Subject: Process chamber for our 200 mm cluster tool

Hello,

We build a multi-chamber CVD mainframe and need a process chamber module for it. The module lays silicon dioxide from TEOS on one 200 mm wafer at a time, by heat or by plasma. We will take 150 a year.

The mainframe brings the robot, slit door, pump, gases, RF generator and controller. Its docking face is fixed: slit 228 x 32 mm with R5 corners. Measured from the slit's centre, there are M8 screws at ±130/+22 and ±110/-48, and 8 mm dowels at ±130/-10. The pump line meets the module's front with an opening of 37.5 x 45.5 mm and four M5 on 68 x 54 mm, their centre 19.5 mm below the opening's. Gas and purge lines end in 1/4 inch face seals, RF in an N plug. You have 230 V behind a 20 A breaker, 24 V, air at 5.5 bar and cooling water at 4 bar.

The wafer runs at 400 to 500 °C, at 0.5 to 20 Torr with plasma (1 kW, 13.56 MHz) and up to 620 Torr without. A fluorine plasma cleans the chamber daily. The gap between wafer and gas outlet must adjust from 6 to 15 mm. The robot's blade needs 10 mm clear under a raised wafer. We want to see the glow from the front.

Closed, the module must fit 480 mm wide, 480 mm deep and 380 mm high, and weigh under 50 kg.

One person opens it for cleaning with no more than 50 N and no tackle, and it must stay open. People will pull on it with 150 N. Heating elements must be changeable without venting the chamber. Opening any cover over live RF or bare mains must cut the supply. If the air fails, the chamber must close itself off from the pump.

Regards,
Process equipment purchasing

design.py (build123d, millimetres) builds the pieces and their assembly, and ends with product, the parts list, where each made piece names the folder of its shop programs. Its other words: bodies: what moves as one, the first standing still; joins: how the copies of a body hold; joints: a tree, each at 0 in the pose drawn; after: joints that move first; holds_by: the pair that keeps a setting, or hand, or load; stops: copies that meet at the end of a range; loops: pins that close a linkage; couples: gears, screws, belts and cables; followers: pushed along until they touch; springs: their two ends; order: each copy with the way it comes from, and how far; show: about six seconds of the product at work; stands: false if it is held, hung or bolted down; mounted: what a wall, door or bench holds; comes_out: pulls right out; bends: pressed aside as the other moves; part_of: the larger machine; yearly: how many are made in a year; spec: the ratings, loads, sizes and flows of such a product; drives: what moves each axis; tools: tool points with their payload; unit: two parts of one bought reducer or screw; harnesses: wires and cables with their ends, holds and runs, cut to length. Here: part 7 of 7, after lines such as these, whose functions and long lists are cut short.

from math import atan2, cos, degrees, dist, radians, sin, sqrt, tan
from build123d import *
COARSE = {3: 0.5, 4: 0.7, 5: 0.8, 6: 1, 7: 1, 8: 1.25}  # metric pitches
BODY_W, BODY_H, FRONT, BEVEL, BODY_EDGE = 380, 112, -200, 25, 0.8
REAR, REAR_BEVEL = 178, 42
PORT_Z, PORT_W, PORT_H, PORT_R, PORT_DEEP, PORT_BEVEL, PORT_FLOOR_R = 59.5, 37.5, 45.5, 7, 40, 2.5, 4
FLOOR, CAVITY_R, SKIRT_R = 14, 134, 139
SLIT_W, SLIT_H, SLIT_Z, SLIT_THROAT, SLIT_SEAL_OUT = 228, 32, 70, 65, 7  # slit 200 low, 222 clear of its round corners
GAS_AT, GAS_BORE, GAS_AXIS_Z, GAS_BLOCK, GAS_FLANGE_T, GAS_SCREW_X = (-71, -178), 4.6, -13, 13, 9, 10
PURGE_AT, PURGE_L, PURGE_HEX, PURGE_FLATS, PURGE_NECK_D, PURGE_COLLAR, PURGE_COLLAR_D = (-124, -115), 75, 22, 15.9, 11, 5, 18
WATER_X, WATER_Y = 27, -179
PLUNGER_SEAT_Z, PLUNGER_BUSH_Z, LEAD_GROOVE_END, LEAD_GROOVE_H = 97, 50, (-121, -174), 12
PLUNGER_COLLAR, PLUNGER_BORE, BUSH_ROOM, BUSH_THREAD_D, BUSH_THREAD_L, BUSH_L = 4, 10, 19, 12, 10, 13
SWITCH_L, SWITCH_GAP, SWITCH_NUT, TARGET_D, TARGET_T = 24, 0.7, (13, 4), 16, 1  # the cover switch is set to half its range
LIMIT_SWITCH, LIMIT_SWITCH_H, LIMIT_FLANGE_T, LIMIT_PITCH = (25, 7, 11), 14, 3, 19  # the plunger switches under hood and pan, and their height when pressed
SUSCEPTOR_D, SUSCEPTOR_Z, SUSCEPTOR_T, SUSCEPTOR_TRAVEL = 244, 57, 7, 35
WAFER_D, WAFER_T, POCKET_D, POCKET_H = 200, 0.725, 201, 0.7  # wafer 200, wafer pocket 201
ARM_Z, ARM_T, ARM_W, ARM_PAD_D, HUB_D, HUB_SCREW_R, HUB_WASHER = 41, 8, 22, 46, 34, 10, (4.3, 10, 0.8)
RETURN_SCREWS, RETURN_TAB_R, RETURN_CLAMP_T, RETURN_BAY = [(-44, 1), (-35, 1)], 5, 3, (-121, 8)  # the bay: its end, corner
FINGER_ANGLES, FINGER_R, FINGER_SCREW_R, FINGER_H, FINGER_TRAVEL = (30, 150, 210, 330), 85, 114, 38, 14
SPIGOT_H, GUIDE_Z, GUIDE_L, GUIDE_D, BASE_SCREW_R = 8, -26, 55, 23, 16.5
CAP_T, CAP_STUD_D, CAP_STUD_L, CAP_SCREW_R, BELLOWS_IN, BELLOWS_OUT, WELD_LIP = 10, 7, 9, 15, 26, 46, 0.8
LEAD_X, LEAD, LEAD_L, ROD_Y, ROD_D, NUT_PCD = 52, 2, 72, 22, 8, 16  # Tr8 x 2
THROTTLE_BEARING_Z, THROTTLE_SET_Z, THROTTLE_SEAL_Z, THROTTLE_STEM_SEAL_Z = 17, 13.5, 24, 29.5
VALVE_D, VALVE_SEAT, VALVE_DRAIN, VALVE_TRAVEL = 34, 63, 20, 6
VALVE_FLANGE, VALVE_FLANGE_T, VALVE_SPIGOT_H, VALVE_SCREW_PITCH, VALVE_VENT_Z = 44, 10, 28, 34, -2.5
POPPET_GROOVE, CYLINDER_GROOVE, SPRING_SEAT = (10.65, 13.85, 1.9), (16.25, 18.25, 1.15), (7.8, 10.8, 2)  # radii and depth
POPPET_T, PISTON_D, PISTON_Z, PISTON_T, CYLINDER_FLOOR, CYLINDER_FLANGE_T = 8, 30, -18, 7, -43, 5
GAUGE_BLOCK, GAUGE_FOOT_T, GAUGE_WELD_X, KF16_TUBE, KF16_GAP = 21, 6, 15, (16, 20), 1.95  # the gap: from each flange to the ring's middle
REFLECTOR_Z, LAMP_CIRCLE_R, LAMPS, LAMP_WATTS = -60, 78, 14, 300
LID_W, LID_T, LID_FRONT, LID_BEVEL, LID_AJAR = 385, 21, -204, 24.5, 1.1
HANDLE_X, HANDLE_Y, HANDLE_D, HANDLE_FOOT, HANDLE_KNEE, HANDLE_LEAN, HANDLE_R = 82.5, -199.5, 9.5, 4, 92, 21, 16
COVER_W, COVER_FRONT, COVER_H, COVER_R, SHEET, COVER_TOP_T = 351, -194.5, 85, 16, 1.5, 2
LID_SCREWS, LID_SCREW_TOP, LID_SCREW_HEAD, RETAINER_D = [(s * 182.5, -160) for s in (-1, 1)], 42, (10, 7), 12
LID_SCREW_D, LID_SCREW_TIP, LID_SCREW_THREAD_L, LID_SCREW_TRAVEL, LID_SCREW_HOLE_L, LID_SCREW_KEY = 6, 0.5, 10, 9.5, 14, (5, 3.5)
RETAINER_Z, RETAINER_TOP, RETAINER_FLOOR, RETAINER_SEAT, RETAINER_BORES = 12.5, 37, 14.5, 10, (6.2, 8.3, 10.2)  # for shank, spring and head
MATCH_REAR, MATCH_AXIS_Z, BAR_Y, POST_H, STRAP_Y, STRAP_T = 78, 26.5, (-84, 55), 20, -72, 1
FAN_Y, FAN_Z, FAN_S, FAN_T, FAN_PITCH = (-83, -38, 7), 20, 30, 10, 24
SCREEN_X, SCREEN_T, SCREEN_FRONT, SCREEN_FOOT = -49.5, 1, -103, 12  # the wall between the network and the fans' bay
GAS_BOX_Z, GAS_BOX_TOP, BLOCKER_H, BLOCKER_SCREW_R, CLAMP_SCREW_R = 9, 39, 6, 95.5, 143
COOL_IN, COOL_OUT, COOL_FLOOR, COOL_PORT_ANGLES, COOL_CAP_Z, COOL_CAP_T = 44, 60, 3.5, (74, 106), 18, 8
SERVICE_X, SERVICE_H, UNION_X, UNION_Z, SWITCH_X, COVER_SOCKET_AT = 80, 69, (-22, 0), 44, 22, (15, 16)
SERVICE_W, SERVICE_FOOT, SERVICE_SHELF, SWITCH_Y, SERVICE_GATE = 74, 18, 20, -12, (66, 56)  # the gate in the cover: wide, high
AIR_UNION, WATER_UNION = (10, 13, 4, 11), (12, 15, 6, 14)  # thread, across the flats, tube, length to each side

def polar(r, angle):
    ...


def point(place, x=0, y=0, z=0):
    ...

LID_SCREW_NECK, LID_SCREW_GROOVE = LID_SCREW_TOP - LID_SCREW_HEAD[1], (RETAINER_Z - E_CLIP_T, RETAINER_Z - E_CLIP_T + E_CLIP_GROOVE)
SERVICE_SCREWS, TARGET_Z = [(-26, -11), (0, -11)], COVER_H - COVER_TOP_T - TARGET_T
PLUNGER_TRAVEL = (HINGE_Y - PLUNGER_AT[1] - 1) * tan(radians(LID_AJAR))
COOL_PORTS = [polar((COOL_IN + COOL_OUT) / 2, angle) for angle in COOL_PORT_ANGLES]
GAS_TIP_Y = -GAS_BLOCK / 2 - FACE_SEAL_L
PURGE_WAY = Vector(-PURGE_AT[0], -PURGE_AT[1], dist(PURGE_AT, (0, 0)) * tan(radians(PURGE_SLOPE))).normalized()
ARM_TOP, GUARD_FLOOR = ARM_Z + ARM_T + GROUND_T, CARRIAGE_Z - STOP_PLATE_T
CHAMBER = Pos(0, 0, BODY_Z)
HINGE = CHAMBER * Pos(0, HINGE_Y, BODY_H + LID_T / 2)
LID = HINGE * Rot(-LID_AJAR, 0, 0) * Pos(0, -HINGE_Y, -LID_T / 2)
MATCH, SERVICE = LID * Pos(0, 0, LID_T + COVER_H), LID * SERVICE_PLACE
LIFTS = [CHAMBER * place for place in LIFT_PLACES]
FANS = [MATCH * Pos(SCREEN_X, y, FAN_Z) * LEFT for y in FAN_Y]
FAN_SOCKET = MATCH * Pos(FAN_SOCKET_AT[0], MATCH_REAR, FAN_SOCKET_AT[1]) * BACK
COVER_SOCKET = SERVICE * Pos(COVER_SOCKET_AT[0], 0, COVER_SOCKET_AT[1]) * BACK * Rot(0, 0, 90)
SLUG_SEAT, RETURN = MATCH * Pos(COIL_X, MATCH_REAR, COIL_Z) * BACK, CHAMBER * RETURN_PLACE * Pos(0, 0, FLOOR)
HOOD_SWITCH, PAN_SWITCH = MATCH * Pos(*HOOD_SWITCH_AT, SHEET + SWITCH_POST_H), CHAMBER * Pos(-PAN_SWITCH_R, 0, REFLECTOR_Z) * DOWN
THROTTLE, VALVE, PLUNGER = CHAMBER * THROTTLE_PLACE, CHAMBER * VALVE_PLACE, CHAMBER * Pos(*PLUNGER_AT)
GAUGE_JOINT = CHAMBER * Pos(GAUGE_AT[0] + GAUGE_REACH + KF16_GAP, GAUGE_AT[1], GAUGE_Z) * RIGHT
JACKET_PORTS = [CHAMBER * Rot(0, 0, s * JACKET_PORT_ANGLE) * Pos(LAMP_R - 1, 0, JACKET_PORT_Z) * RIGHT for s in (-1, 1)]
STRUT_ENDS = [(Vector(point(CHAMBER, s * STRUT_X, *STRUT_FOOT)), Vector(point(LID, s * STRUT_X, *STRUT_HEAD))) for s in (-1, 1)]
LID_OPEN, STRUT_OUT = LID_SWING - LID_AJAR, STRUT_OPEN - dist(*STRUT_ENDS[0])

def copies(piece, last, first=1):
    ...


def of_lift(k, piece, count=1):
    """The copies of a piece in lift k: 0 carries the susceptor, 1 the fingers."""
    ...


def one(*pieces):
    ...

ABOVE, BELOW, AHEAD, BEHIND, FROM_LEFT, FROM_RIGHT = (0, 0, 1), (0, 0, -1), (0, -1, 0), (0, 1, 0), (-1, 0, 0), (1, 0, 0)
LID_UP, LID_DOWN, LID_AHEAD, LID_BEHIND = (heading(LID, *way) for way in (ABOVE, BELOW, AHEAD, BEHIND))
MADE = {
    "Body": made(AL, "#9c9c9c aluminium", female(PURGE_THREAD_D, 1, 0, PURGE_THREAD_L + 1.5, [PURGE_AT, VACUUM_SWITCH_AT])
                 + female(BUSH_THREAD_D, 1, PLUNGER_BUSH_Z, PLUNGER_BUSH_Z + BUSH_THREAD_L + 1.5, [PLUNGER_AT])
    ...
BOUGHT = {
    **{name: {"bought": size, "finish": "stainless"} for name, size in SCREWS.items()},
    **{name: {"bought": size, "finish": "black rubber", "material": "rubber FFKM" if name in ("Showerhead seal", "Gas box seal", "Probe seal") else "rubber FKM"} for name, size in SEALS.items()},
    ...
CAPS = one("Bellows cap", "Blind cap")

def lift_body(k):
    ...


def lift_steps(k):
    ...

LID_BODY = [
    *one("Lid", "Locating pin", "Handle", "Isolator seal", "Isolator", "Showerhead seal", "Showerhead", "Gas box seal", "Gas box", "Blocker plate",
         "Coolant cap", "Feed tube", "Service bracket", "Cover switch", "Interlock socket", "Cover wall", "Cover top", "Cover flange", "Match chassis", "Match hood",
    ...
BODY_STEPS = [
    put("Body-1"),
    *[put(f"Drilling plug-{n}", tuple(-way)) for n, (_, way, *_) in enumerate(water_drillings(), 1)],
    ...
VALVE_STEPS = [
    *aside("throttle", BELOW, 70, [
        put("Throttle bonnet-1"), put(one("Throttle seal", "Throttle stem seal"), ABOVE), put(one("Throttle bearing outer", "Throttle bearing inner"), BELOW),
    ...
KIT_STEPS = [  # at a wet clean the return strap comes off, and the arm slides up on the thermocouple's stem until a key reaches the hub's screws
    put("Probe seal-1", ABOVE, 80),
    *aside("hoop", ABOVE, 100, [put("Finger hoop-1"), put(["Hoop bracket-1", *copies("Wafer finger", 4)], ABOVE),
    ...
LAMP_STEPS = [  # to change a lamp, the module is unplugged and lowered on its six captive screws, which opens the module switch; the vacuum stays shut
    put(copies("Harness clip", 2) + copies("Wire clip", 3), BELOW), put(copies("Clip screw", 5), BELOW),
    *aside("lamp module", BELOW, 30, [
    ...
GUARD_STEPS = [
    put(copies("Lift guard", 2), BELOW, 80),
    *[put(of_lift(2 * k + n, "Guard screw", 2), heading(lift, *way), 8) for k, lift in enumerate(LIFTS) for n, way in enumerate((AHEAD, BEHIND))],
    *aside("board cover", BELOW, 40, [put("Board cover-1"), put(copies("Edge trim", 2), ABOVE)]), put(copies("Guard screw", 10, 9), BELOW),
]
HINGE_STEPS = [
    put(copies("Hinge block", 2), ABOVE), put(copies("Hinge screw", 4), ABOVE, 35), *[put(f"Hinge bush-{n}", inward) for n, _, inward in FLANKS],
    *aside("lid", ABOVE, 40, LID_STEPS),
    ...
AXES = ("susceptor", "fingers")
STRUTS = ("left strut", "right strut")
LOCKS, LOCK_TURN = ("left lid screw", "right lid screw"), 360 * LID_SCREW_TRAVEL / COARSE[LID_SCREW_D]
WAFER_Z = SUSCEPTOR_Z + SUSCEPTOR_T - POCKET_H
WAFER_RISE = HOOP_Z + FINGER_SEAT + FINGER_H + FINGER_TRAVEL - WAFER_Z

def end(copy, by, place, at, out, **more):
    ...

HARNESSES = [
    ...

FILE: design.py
    {"name": "Cover interlock", "after": "Switch nut-2",
     "ends": {"switch": end("Cover switch-1", "lead", SERVICE, (SWITCH_X, SWITCH_Y, TARGET_Z - SWITCH_GAP - SWITCH_L), BELOW),
              "socket": end("Interlock socket-1", "solder", COVER_SOCKET, (0, 0, -SHEET - 9), BELOW, pitch=2.8, row=FROM_RIGHT)},
     "runs": [{"via": ["switch", 50, "socket"], "cover": "twisted"}],
     "wires": [["COVER_IN", "switch.1", "socket.7", "AWG24 brown", 0.05], ["COVER_OUT", "switch.2", "socket.8", "AWG24 blue", 0.05]]},
    # All of this harness lies behind the fan screen. It shares no pin number with the cover's, so that swapped cables leave the chain open.
    {"name": "Match", "after": "Switch screw-4",
     "ends": {"socket": end("Fan socket-1", "solder", FAN_SOCKET, (0, 0, -SHEET - 9), BELOW, pitch=2.8, row=LID_UP),
              "switch": end("Hood switch-1", "lead", HOOD_SWITCH, (0, LIMIT_SWITCH[0] / 4, LIMIT_SWITCH[2] - 2), BEHIND),
              **{f"fan {n}": end(f"Match fan-{n}", "lead", place, (-7, FAN_S / 2, 2), BEHIND) for n, place in enumerate(FANS, 1)}},
     "holds": {f"floor {n}": {"by": "glue", "on": "Fan screen-1", "after": "Fan screw-12", "at": point(MATCH, SCREEN_X - 1.8, y + FAN_S, SHEET + 1.3), "along": LID_AHEAD}
               for n, y in enumerate(FAN_Y, 1)},
     "runs": [{"via": ["socket", 42, "floor 3", 48, "floor 2", 48, "floor 1"], "cover": "twisted"}, *[[f"floor {n}", 20, f"fan {n}"] for n in (1, 2, 3)],
              {"via": ["socket", 32, "switch"], "cover": "twisted"}],
     "wires": [*[wire for n in (1, 2, 3) for wire in (["+24V", "socket.1", f"fan {n}.1", "AWG28 PTFE red", 0.06], ["GND", "socket.2", f"fan {n}.2", "AWG28 PTFE black", 0.06])],
               ["HOOD_IN", "socket.3", "switch.1", "AWG28 PTFE white", 0.05], ["HOOD_OUT", "socket.4", "switch.2", "AWG28 PTFE white", 0.05]]},
    *[{"name": f"Coolant {way}", "after": "Switch nut-2",
       "ends": {"box": end(f"Coolant fitting-{n}", "fitting", LID, (*COOL_PORTS[n - 1], COOL_CAP_Z + COOL_CAP_T + 16), ABOVE),
                "union": end(f"Bulkhead union-{3 - n}", "fitting", SERVICE, (UNION_X[2 - n], -WATER_UNION[3], UNION_Z), AHEAD)},
       "runs": [["box", 138, "union"]],
       "cables": [{"kind": "PFA hose 6x4", "d": 6, "from": "box", "to": "union"}]} for n, way in enumerate(("supply", "return"), 1)],
]

# What the sizes give:
#   Gap from susceptor to showerhead 40 to 5, 0.01 a full step; the fingers hold the wafer 12.7 over its pocket.
#   A finger has 1.5 of room in its hole when cold and 1.4 at 500 C; the dowels and the hub's spigot take 0.5 of that at most.
#   The atmosphere pushes each lift up with 103 N against 160 N of drive, and bends the window's middle to 5.9 MPa; with 250 W taken up by the glass,
#     and given off to the reflector's crown, its rim sees 6.1, against the usual 6.8 for quartz. Under the mirror band the O-ring stays below 150 C.
#     The window's O-ring is squeezed by 21 % when vented, and by 26 % when the glass lies on its pad; the view pane's by 20 to 25 %.
#   The susceptor loses some 0.9 kW at 400 C and 1.6 kW at 500 C; of the lamps' 4.2 kW it takes up some 2.1, and so holds 500 C at three quarters power.
#     The limit trips 50 K under its solidus. The gold takes 15 % of the light, and the reflector's wall, with the thermostat, stays near 60 C.
#     The probe's spring presses its tip on the well's floor with 6 N; in its covered groove, the sheath adds 3 % of its own difference to the reading.
#     The hub screws outgrow their stack by 0.03; their disc springs, set by 0.2, press with 170 N each when cold and 125 N when hot.
#     The arm screws outgrow theirs by 0.02; their springs, set by 0.15, clamp arm and both straps with 400 N each when cold and 350 N when hot.
#   The return strap flexes through the lift's travel with a stress range of 120 MPa, and loses 6 W at 22 A.
#   At the gap of 5, the flow over the wafer's edge lies within 13 % of its mean all round.
#   The throttle's stem seal asks 0.03 N m, and 0.08 to break away, of the drive's 0.6; the rest wipes the deposit off the sleeve.
#   The valve spring's 132 N stand against 27 N from a vented chamber, and squeeze the poppet's O-ring by 16 to 20 %.
#   The match takes loads of 1.9 to 6.9 ohm and -j20 to -j46 ohm with 10 % reflected at most; the frequency trim adds j8 each way.
#     At 1.9 ohm and 1 kW the coil carries 22 A, loses some 88 W from 175 cm2, and runs near 125 C in the fans' air; at 3.6 ohm, 17 A and 53 W.
#     Each series capacitor carries 7.3 of its 10 A at most. With its nut slack, the slug droops by 0.6 at most in 17 of thread, of 4 to the coil.
#     Each feed contact presses with 2 N.
#   The lid weighs 22.9 N m on its hinge. The gas springs take 17 and the plunger's spring holds 7.5, so that it rests ajar;
#     past some 30 degrees the springs lift it, and fully open they give 12 against 5.
#   The lid switch drops out at a gap of 0.35, where the riser's O-ring is still squeezed by 13 %.
#   The two lid screws, at 2 N m, lever it onto its seal with some 6 kN, where 4 are needed; the vacuum then adds 10 kN.
#     Their clip grooves see 570 MPa with the notch, against a yield of 725.
#   A pull of 150 N bends the handle's feet to 320 MPa and, at the open stop, the hardened stop pins to 310 and the hinge pins to 150.
product = {
    "name": "CVD process chamber module",
    "yearly": 150,
    "part_of": "multi-chamber CVD mainframe",
    "stands": False,
    "mounted": ["Body-1"],
    "pieces": {**{name: {"folder": name.lower().replace(" ", "_"), **piece} for name, piece in MADE.items()}, **BOUGHT},
    "bodies": {
        "frame": ["Body-1"],
        "lid": LID_BODY,
        "susceptor": [*one("Susceptor", "Susceptor arm", "Ground strap", "Thermocouple", "Probe spring", "Probe seal", "Probe clip"), *copies("Hub pin", 2), *lift_body(0),
                      *[c for piece in ("Hub insert", "Hub washer", "Hub spring", "Hub screw", "Arm bush", "Arm washer", "Arm spring", "Arm screw") for c in copies(piece, 3)]],
        "fingers": [*one("Finger hoop", "Hoop bracket"), *copies("Hoop screw", 2), *copies("Wafer finger", 4), *copies("Finger washer", 4),
                    *copies("Finger screw", 4), *copies("Hoop bracket screw", 3), *lift_body(1)],
        **{f"{axis} screw": of_lift(k, "Lead screw") for k, axis in enumerate(AXES)},
        "wafer": ["Wafer-1"],
        "throttle": one("Throttle plug", "Throttle bearing inner", "Throttle motor shaft", "Throttle set screw"),
        "poppet": one("Valve poppet", "Poppet seal", "Valve piston", "Piston magnet", "Piston seal"),
        "plunger": ["Lid plunger-1"],
        **{lock: [f"Lid screw-{n}", f"Lid screw clip-{n}"] for n, lock in enumerate(LOCKS, 1)},
        **{f"{strut} {part}": [f"Strut {part}-{n}"] for n, strut in enumerate(STRUTS, 1) for part in ("rod", "tube")},
    },
    "joins": [
        *[[plug, "Body-1", "press"] for plug in copies("Drilling plug", 6)],  # they slip in and are then expanded
        ["Lid seal-1", "Body-1", "press"], ["Slit seal-1", "Body-1", "press"],  # only stretched into their grooves
        ["Riser seal-1", "Body-1", "press"],  # its seat pinches its rim
        *[[gasket, "Body-1", "glue"] for gasket in copies("RF gasket", 2)],
        ["Ceramic ring-1", "Pumping plate-1", "rests"],
        *[[pin, cap, "press"] for k, cap in enumerate(CAPS) for pin in of_lift(k, "Cap pin", 2)],
        *[[pin, seat, "press"] for piece, seat in (("Hub pin", "Susceptor-1"), ("Reflector pin", "Lamp reflector-1")) for pin in copies(piece, 2)],
        *[[half, flange, "clamp"] for half in one("KF clamp", "KF clamp jaw") for flange in one("Gauge flange", "Manometer")],
        ["Gauge flange-1", "Gauge elbow-1", "weld"],  # TIG, fused right through
        *[[f"Lift bellows-{n}", f"Bellows base-{n}", "weld"] for n in (1, 2)],  # micro-plasma welds, like the next
        ["Valve bellows-1", "Valve bonnet-1", "weld"],
        ["Stem bush-1", "Valve bonnet-1", "press"], ["Throttle stop pin-1", "Throttle bonnet-1", "press"],
        ["Poppet seal-1", "Valve poppet-1", "glue"],  # or the rush of air at pump-down would lift it out
        ["Piston magnet-1", "Valve piston-1", "glue"], ["Valve switch-1", "Valve cylinder-1", "clamp"],
        *[[f"Ball bush-{n}", f"Bellows base-{n}", "glue"] for n in (1, 2)],  # retaining compound; a press fit would pinch the balls
        *[[f"Carriage-{n}", f"Lift shaft-{n}", "clamp"] for n in (1, 2)],
        *[[bush, f"Carriage-{k + 1}", "press"] for k in (0, 1) for bush in of_lift(k, "Carriage bush", 2)],
        ["Throttle bearing outer-1", "Throttle bonnet-1", "press"], ["Throttle bearing inner-1", "Throttle plug-1", "press"],
        ["Jacket ring-1", "Lamp reflector-1", "weld"], ["Coolant cap-1", "Gas box-1", "weld"],  # TIG, like the next
        ["Cover top-1", "Cover wall-1", "weld"], ["Cover flange-1", "Cover wall-1", "weld"],
        ["Switch target-1", "Cover top-1", "glue"],
        *[[f"Lamp-{n}", f"Lamp socket-{n}", "press"] for n in range(1, LAMPS + 1)],  # gripped by the sockets' spring contacts
        *[[f"{piece}-{n}", f"Hinge block-{n}", "press"] for piece in ("Hinge bush", "Lid stop pin") for n in (1, 2)],
        ["Locating pin-1", "Lid-1", "press"],
        *[[retainer, "Lid-1", "press"] for retainer in copies("Screw retainer", 2)],
        *[[nut, "Cover top-1", "press"] for nut in copies("Cover nut", 4)],
        *[[nut, "Match chassis-1", "press"] for nut in copies("Hood nut", 4)],
        *[[nut, "Fan screen-1", "press"] for nut in copies("Screen nut", 3) + copies("Fan nut", 12)],
        *[[nut, "Connector panel-1", "press"] for nut in copies("Panel nut", 2)],
        *[[trim, "Board cover-1", "glue"] for trim in copies("Edge trim", 2)],
        *[["Match coil-1", bar, "braze"] for bar in one("Match bar", "Output bar")], ["RF jack-1", "Match bar-1", "solder"],
    ],
    "joints": [
        {"name": "lid", "type": "hinge", "on": "frame", "moves": "lid", "at": point(HINGE), "axis": FROM_LEFT, "range": [-LID_AJAR, LID_OPEN],
         "holds_by": ["Strut tube-1", "Strut rod-1"], "after": {lock: 0 for lock in LOCKS}},  # the gas springs hold it by their thrust, and have no brake
        *[{"name": lock, "type": "screw", "on": "lid", "moves": lock, "at": point(LID, *at, LID_T), "axis": LID_DOWN, "pitch": COARSE[LID_SCREW_D], "range": [0, LOCK_TURN],
           "after": {"lid": -LID_AJAR}} for lock, at in zip(LOCKS, LID_SCREWS)],
        *[{"name": axis, "type": "slide", "on": "frame", "moves": axis, "at": point(lift), "axis": ABOVE, "range": [0, travel]}
          for axis, lift, travel in zip(AXES, LIFTS, (SUSCEPTOR_TRAVEL, FINGER_TRAVEL))],
        *[{"name": f"{axis} screw", "type": "hinge", "on": "frame", "moves": f"{axis} screw", "at": point(lift, LEAD_X), "axis": ABOVE} for axis, lift in zip(AXES, LIFTS)],
        # The wafer has no guide: it lies in its pocket or on the fingers, and leaves sideways on the robot's blade
        {"name": "wafer", "type": "slide", "on": "susceptor", "moves": "wafer", "at": point(CHAMBER, z=WAFER_Z), "axis": ABOVE, "range": [0, WAFER_RISE], "comes_out": True},
        {"name": "throttle", "type": "hinge", "on": "frame", "moves": "throttle", "at": point(THROTTLE, z=THROTTLE_BEARING_Z), "axis": ABOVE, "range": [0, 90]},
        {"name": "shut-off", "type": "slide", "on": "frame", "moves": "poppet", "at": point(VALVE), "axis": BELOW, "range": [0, VALVE_TRAVEL]},
        {"name": "plunger", "type": "slide", "on": "frame", "moves": "plunger", "at": point(PLUNGER, z=PLUNGER_SEAT_Z), "axis": ABOVE, "range": [-PLUNGER_TRAVEL, 0]},
        *[joint for strut, (foot, head) in zip(STRUTS, STRUT_ENDS) for joint in (
            {"name": f"{strut} swing", "type": "hinge", "on": "frame", "moves": f"{strut} rod", "at": foot, "axis": FROM_RIGHT},
            {"name": strut, "type": "slide", "on": f"{strut} rod", "moves": f"{strut} tube", "at": (foot + head) / 2, "axis": (head - foot).normalized(),
             "range": [STRUT_OUT - 150, STRUT_OUT]})],
    ],
    "loops": [{"between": [f"{strut} tube", "lid"], "at": head, "axis": FROM_RIGHT} for strut, (_, head) in zip(STRUTS, STRUT_ENDS)],
    "couples": [{"follows": f"{axis} screw", "drive": axis, "ratio": -360 / LEAD, "between": [f"Lead screw-{n}", f"Lead nut-{n}"], "unit": True} for n, axis in enumerate(AXES, 1)],
    "followers": [{"joint": "plunger", "between": ["Lid plunger-1", "Lid-1"], "toward": 1},
                  {"joint": "wafer", "between": ["Wafer-1", "Wafer finger-1"], "toward": -1}],
    "stops": [
        {"joint": "lid", "at": -LID_AJAR, "between": ["Lid-1", "Body-1"]},
        {"joint": "lid", "at": LID_OPEN, "between": ["Lid-1", "Lid stop pin-1"]},
        *[{"joint": lock, "at": at, "between": [f"{piece}-{n}", f"Screw retainer-{n}"]}
          for n, lock in enumerate(LOCKS, 1) for piece, at in (("Lid screw clip", 0), ("Lid screw", LOCK_TURN))],
        *[{"joint": axis, "at": 0, "between": [f"Carriage-{n}", f"Stop plate-{n}"]} for n, axis in enumerate(AXES, 1)],
        {"joint": "susceptor", "at": SUSCEPTOR_TRAVEL, "between": ["Carriage-1", "Bellows base-1"]},
        {"joint": "fingers", "at": FINGER_TRAVEL, "between": ["Carriage-2", "Stop screw-1"]},
        *[{"joint": "throttle", "at": angle, "between": ["Throttle plug-1", "Throttle stop pin-1"]} for angle in (0, 90)],
        {"joint": "shut-off", "at": 0, "between": ["Valve poppet-1", "Body-1"]},  # it comes to rest on its O-ring, 0.1 to 0.3 short of the metal
        {"joint": "shut-off", "at": VALVE_TRAVEL, "between": ["Valve piston-1", "Valve cylinder-1"]},
    ],
    "bends": [[gasket, "Lid-1"] for gasket in copies("RF gasket", 2)],
    "springs": [
        *[{"copy": f"Lift bellows-{k + 1}", "from": ["frame", point(LIFTS[k], z=SPIGOT_H)], "to": [axis, point(LIFTS[k], z=ARM_Z - CAP_T)]} for k, axis in enumerate(AXES)],
        {"copy": "Return strap-1", "from": ["frame", point(RETURN, *RETURN_SCREWS[1])], "to": ["susceptor", point(LIFTS[0], z=ARM_TOP)]},
        {"copy": "Valve bellows-1", "from": ["frame", point(VALVE, z=VALVE_SPIGOT_H)], "to": ["poppet", point(VALVE, z=VALVE_SEAT - POPPET_T)]},
        {"copy": "Valve spring-1", "from": ["frame", point(VALVE, z=CYLINDER_FLOOR)], "to": ["poppet", point(VALVE, z=PISTON_Z + SPRING_SEAT[2])]},
        {"copy": "Plunger spring-1", "from": ["frame", point(PLUNGER, z=PLUNGER_BUSH_Z + BUSH_L)], "to": ["plunger", point(PLUNGER, z=PLUNGER_SEAT_Z - PLUNGER_COLLAR)]},
        *[{"copy": f"Lid screw spring-{n}", "from": ["lid", point(LID, *at, RETAINER_FLOOR)], "to": [lock, point(LID, *at, LID_SCREW_NECK)]}
          for n, (lock, at) in enumerate(zip(LOCKS, LID_SCREWS), 1)],
    ],
    "drives": [
        # Half the holding torque of 0.26 N m through a screw of 40 % efficiency; the screw locks itself.
        *[{"joint": axis, "by": [f"Lift motor-{n}", f"Lead screw-{n}"], "rated": 160, "peak": 320, "speed": 15, "brake": False} for n, axis in enumerate(AXES, 1)],
        {"joint": "throttle", "by": one("Throttle motor", "Throttle motor shaft"), "rated": 0.6, "peak": 1.2, "speed": 90, "brake": False},  # half of 0.14 N m, by 10:1 at 85 %
        {"joint": "shut-off", "by": one("Valve cylinder", "Valve piston"), "rated": 360, "peak": 360, "speed": 40, "brake": False},  # 5.5 bar; the spring takes up to 204 N of it
    ],
    "tools": [{"on": "Susceptor-1", "at": point(CHAMBER, z=WAFER_Z), "payload_kg": 0.053},
              {"on": "Wafer finger-1", "at": point(CHAMBER, *polar(FINGER_R, FINGER_ANGLES[0]), WAFER_Z + WAFER_RISE - FINGER_TRAVEL), "payload_kg": 0.053}],
    "order": [*BODY_STEPS, *lift_steps(0), *lift_steps(1), *VALVE_STEPS, *KIT_STEPS, *LAMP_STEPS, *GUARD_STEPS, *HINGE_STEPS],
    "harnesses": HARNESSES,
    "show": [
        {"move": {"lid": 70}, "seconds": 1.2},
        {"move": {"fingers": FINGER_TRAVEL}, "seconds": 1},
        {"move": {"fingers": 0, "susceptor": SUSCEPTOR_TRAVEL}, "seconds": 2.4},
        {"move": {"lid": -LID_AJAR}, "seconds": 1.2},
        {"move": {lock: LOCK_TURN for lock in LOCKS}, "seconds": 0.8},
        {"move": {"shut-off": VALVE_TRAVEL, "throttle": 60}, "seconds": 0.7},
        {"light": True, "seconds": 0.5},
    ],
    "spec": {
        "grams": 37000,
        "wafer": WAFER_D, "volts": 230, "watts": LAMPS * LAMP_WATTS, "mbar": 0.5, "range_c": [400, 500],
        "vacuum": one("Body", "Lid", "Isolator", "Showerhead", "Gas box", "Heating window"),
        "meets": ["TEOS", "O3", "O2 plasma", "C2F6 plasma"],
        "loads": [{"on": "Handle-1", "newtons": 150, "way": AHEAD, "at": point(LID, 0, HANDLE_Y - HANDLE_LEAN, HANDLE_KNEE + HANDLE_LEAN)}],
        "flows": [
            {"of": "water", "bar": 4, "bore": 4, "in": point(CHAMBER, -WATER_X, WATER_Y, -5), "out": point(CHAMBER, WATER_X, WATER_Y, -5)},
            {"of": "water", "bar": 4, "bore": 4, "in": point(JACKET_PORTS[0], z=5), "out": point(JACKET_PORTS[1], z=5)},
            {"of": "water", "bar": 4, "bore": 4, **{mouth: point(LID, *at, COOL_CAP_Z + COOL_CAP_T + 2) for mouth, at in zip(("in", "out"), COOL_PORTS)}},
            {"of": "process gas", "bar": 1, "bore": 3, "in": point(CHAMBER, GAS_AT[0], GAS_AT[1] + GAS_TIP_Y + 3, GAS_AXIS_Z),
             "out": point(CHAMBER, z=BODY_H + GAS_BOX_Z - 0.5), "open": {"lid": -LID_AJAR}},
            {"of": "nitrogen", "bar": 1, "bore": 2.5, "in": point(CHAMBER, *PURGE_AT, 3 - PURGE_L), "out": point(CHAMBER, *(Vector(*PURGE_AT, FLOOR + 2) + PURGE_WAY * 35))},
            {"of": "exhaust gas", "bar": 1, "bore": 4, "in": point(VALVE, z=VALVE_SEAT + 3), "out": point(CHAMBER, 0, FRONT + 6, PORT_Z),
             "open": {"shut-off": VALVE_TRAVEL}, "shut": {"shut-off": 0}},
        ],
        "mates": [
            ["Body-1", "slit 200 low", point(CHAMBER, 0, REAR, SLIT_Z), BEHIND],
            ["Susceptor-1", "wafer pocket 200", point(CHAMBER, z=WAFER_Z), ABOVE],
            ["Gas elbow-1", "face seal 1/4 male", point(CHAMBER, GAS_AT[0], GAS_AT[1] + GAS_TIP_Y, GAS_AXIS_Z), AHEAD],
            ["Purge stem-1", "face seal 1/4 male", point(CHAMBER, *PURGE_AT, -PURGE_L), BELOW],
            ["Gauge flange-1", "KF16 flange", point(GAUGE_JOINT, z=-KF16_GAP), FROM_RIGHT],
            ["RF jack-1", "N jack", point(MATCH, 0, MATCH_REAR + 17, MATCH_AXIS_Z), LID_BEHIND],
        ],
    },
}
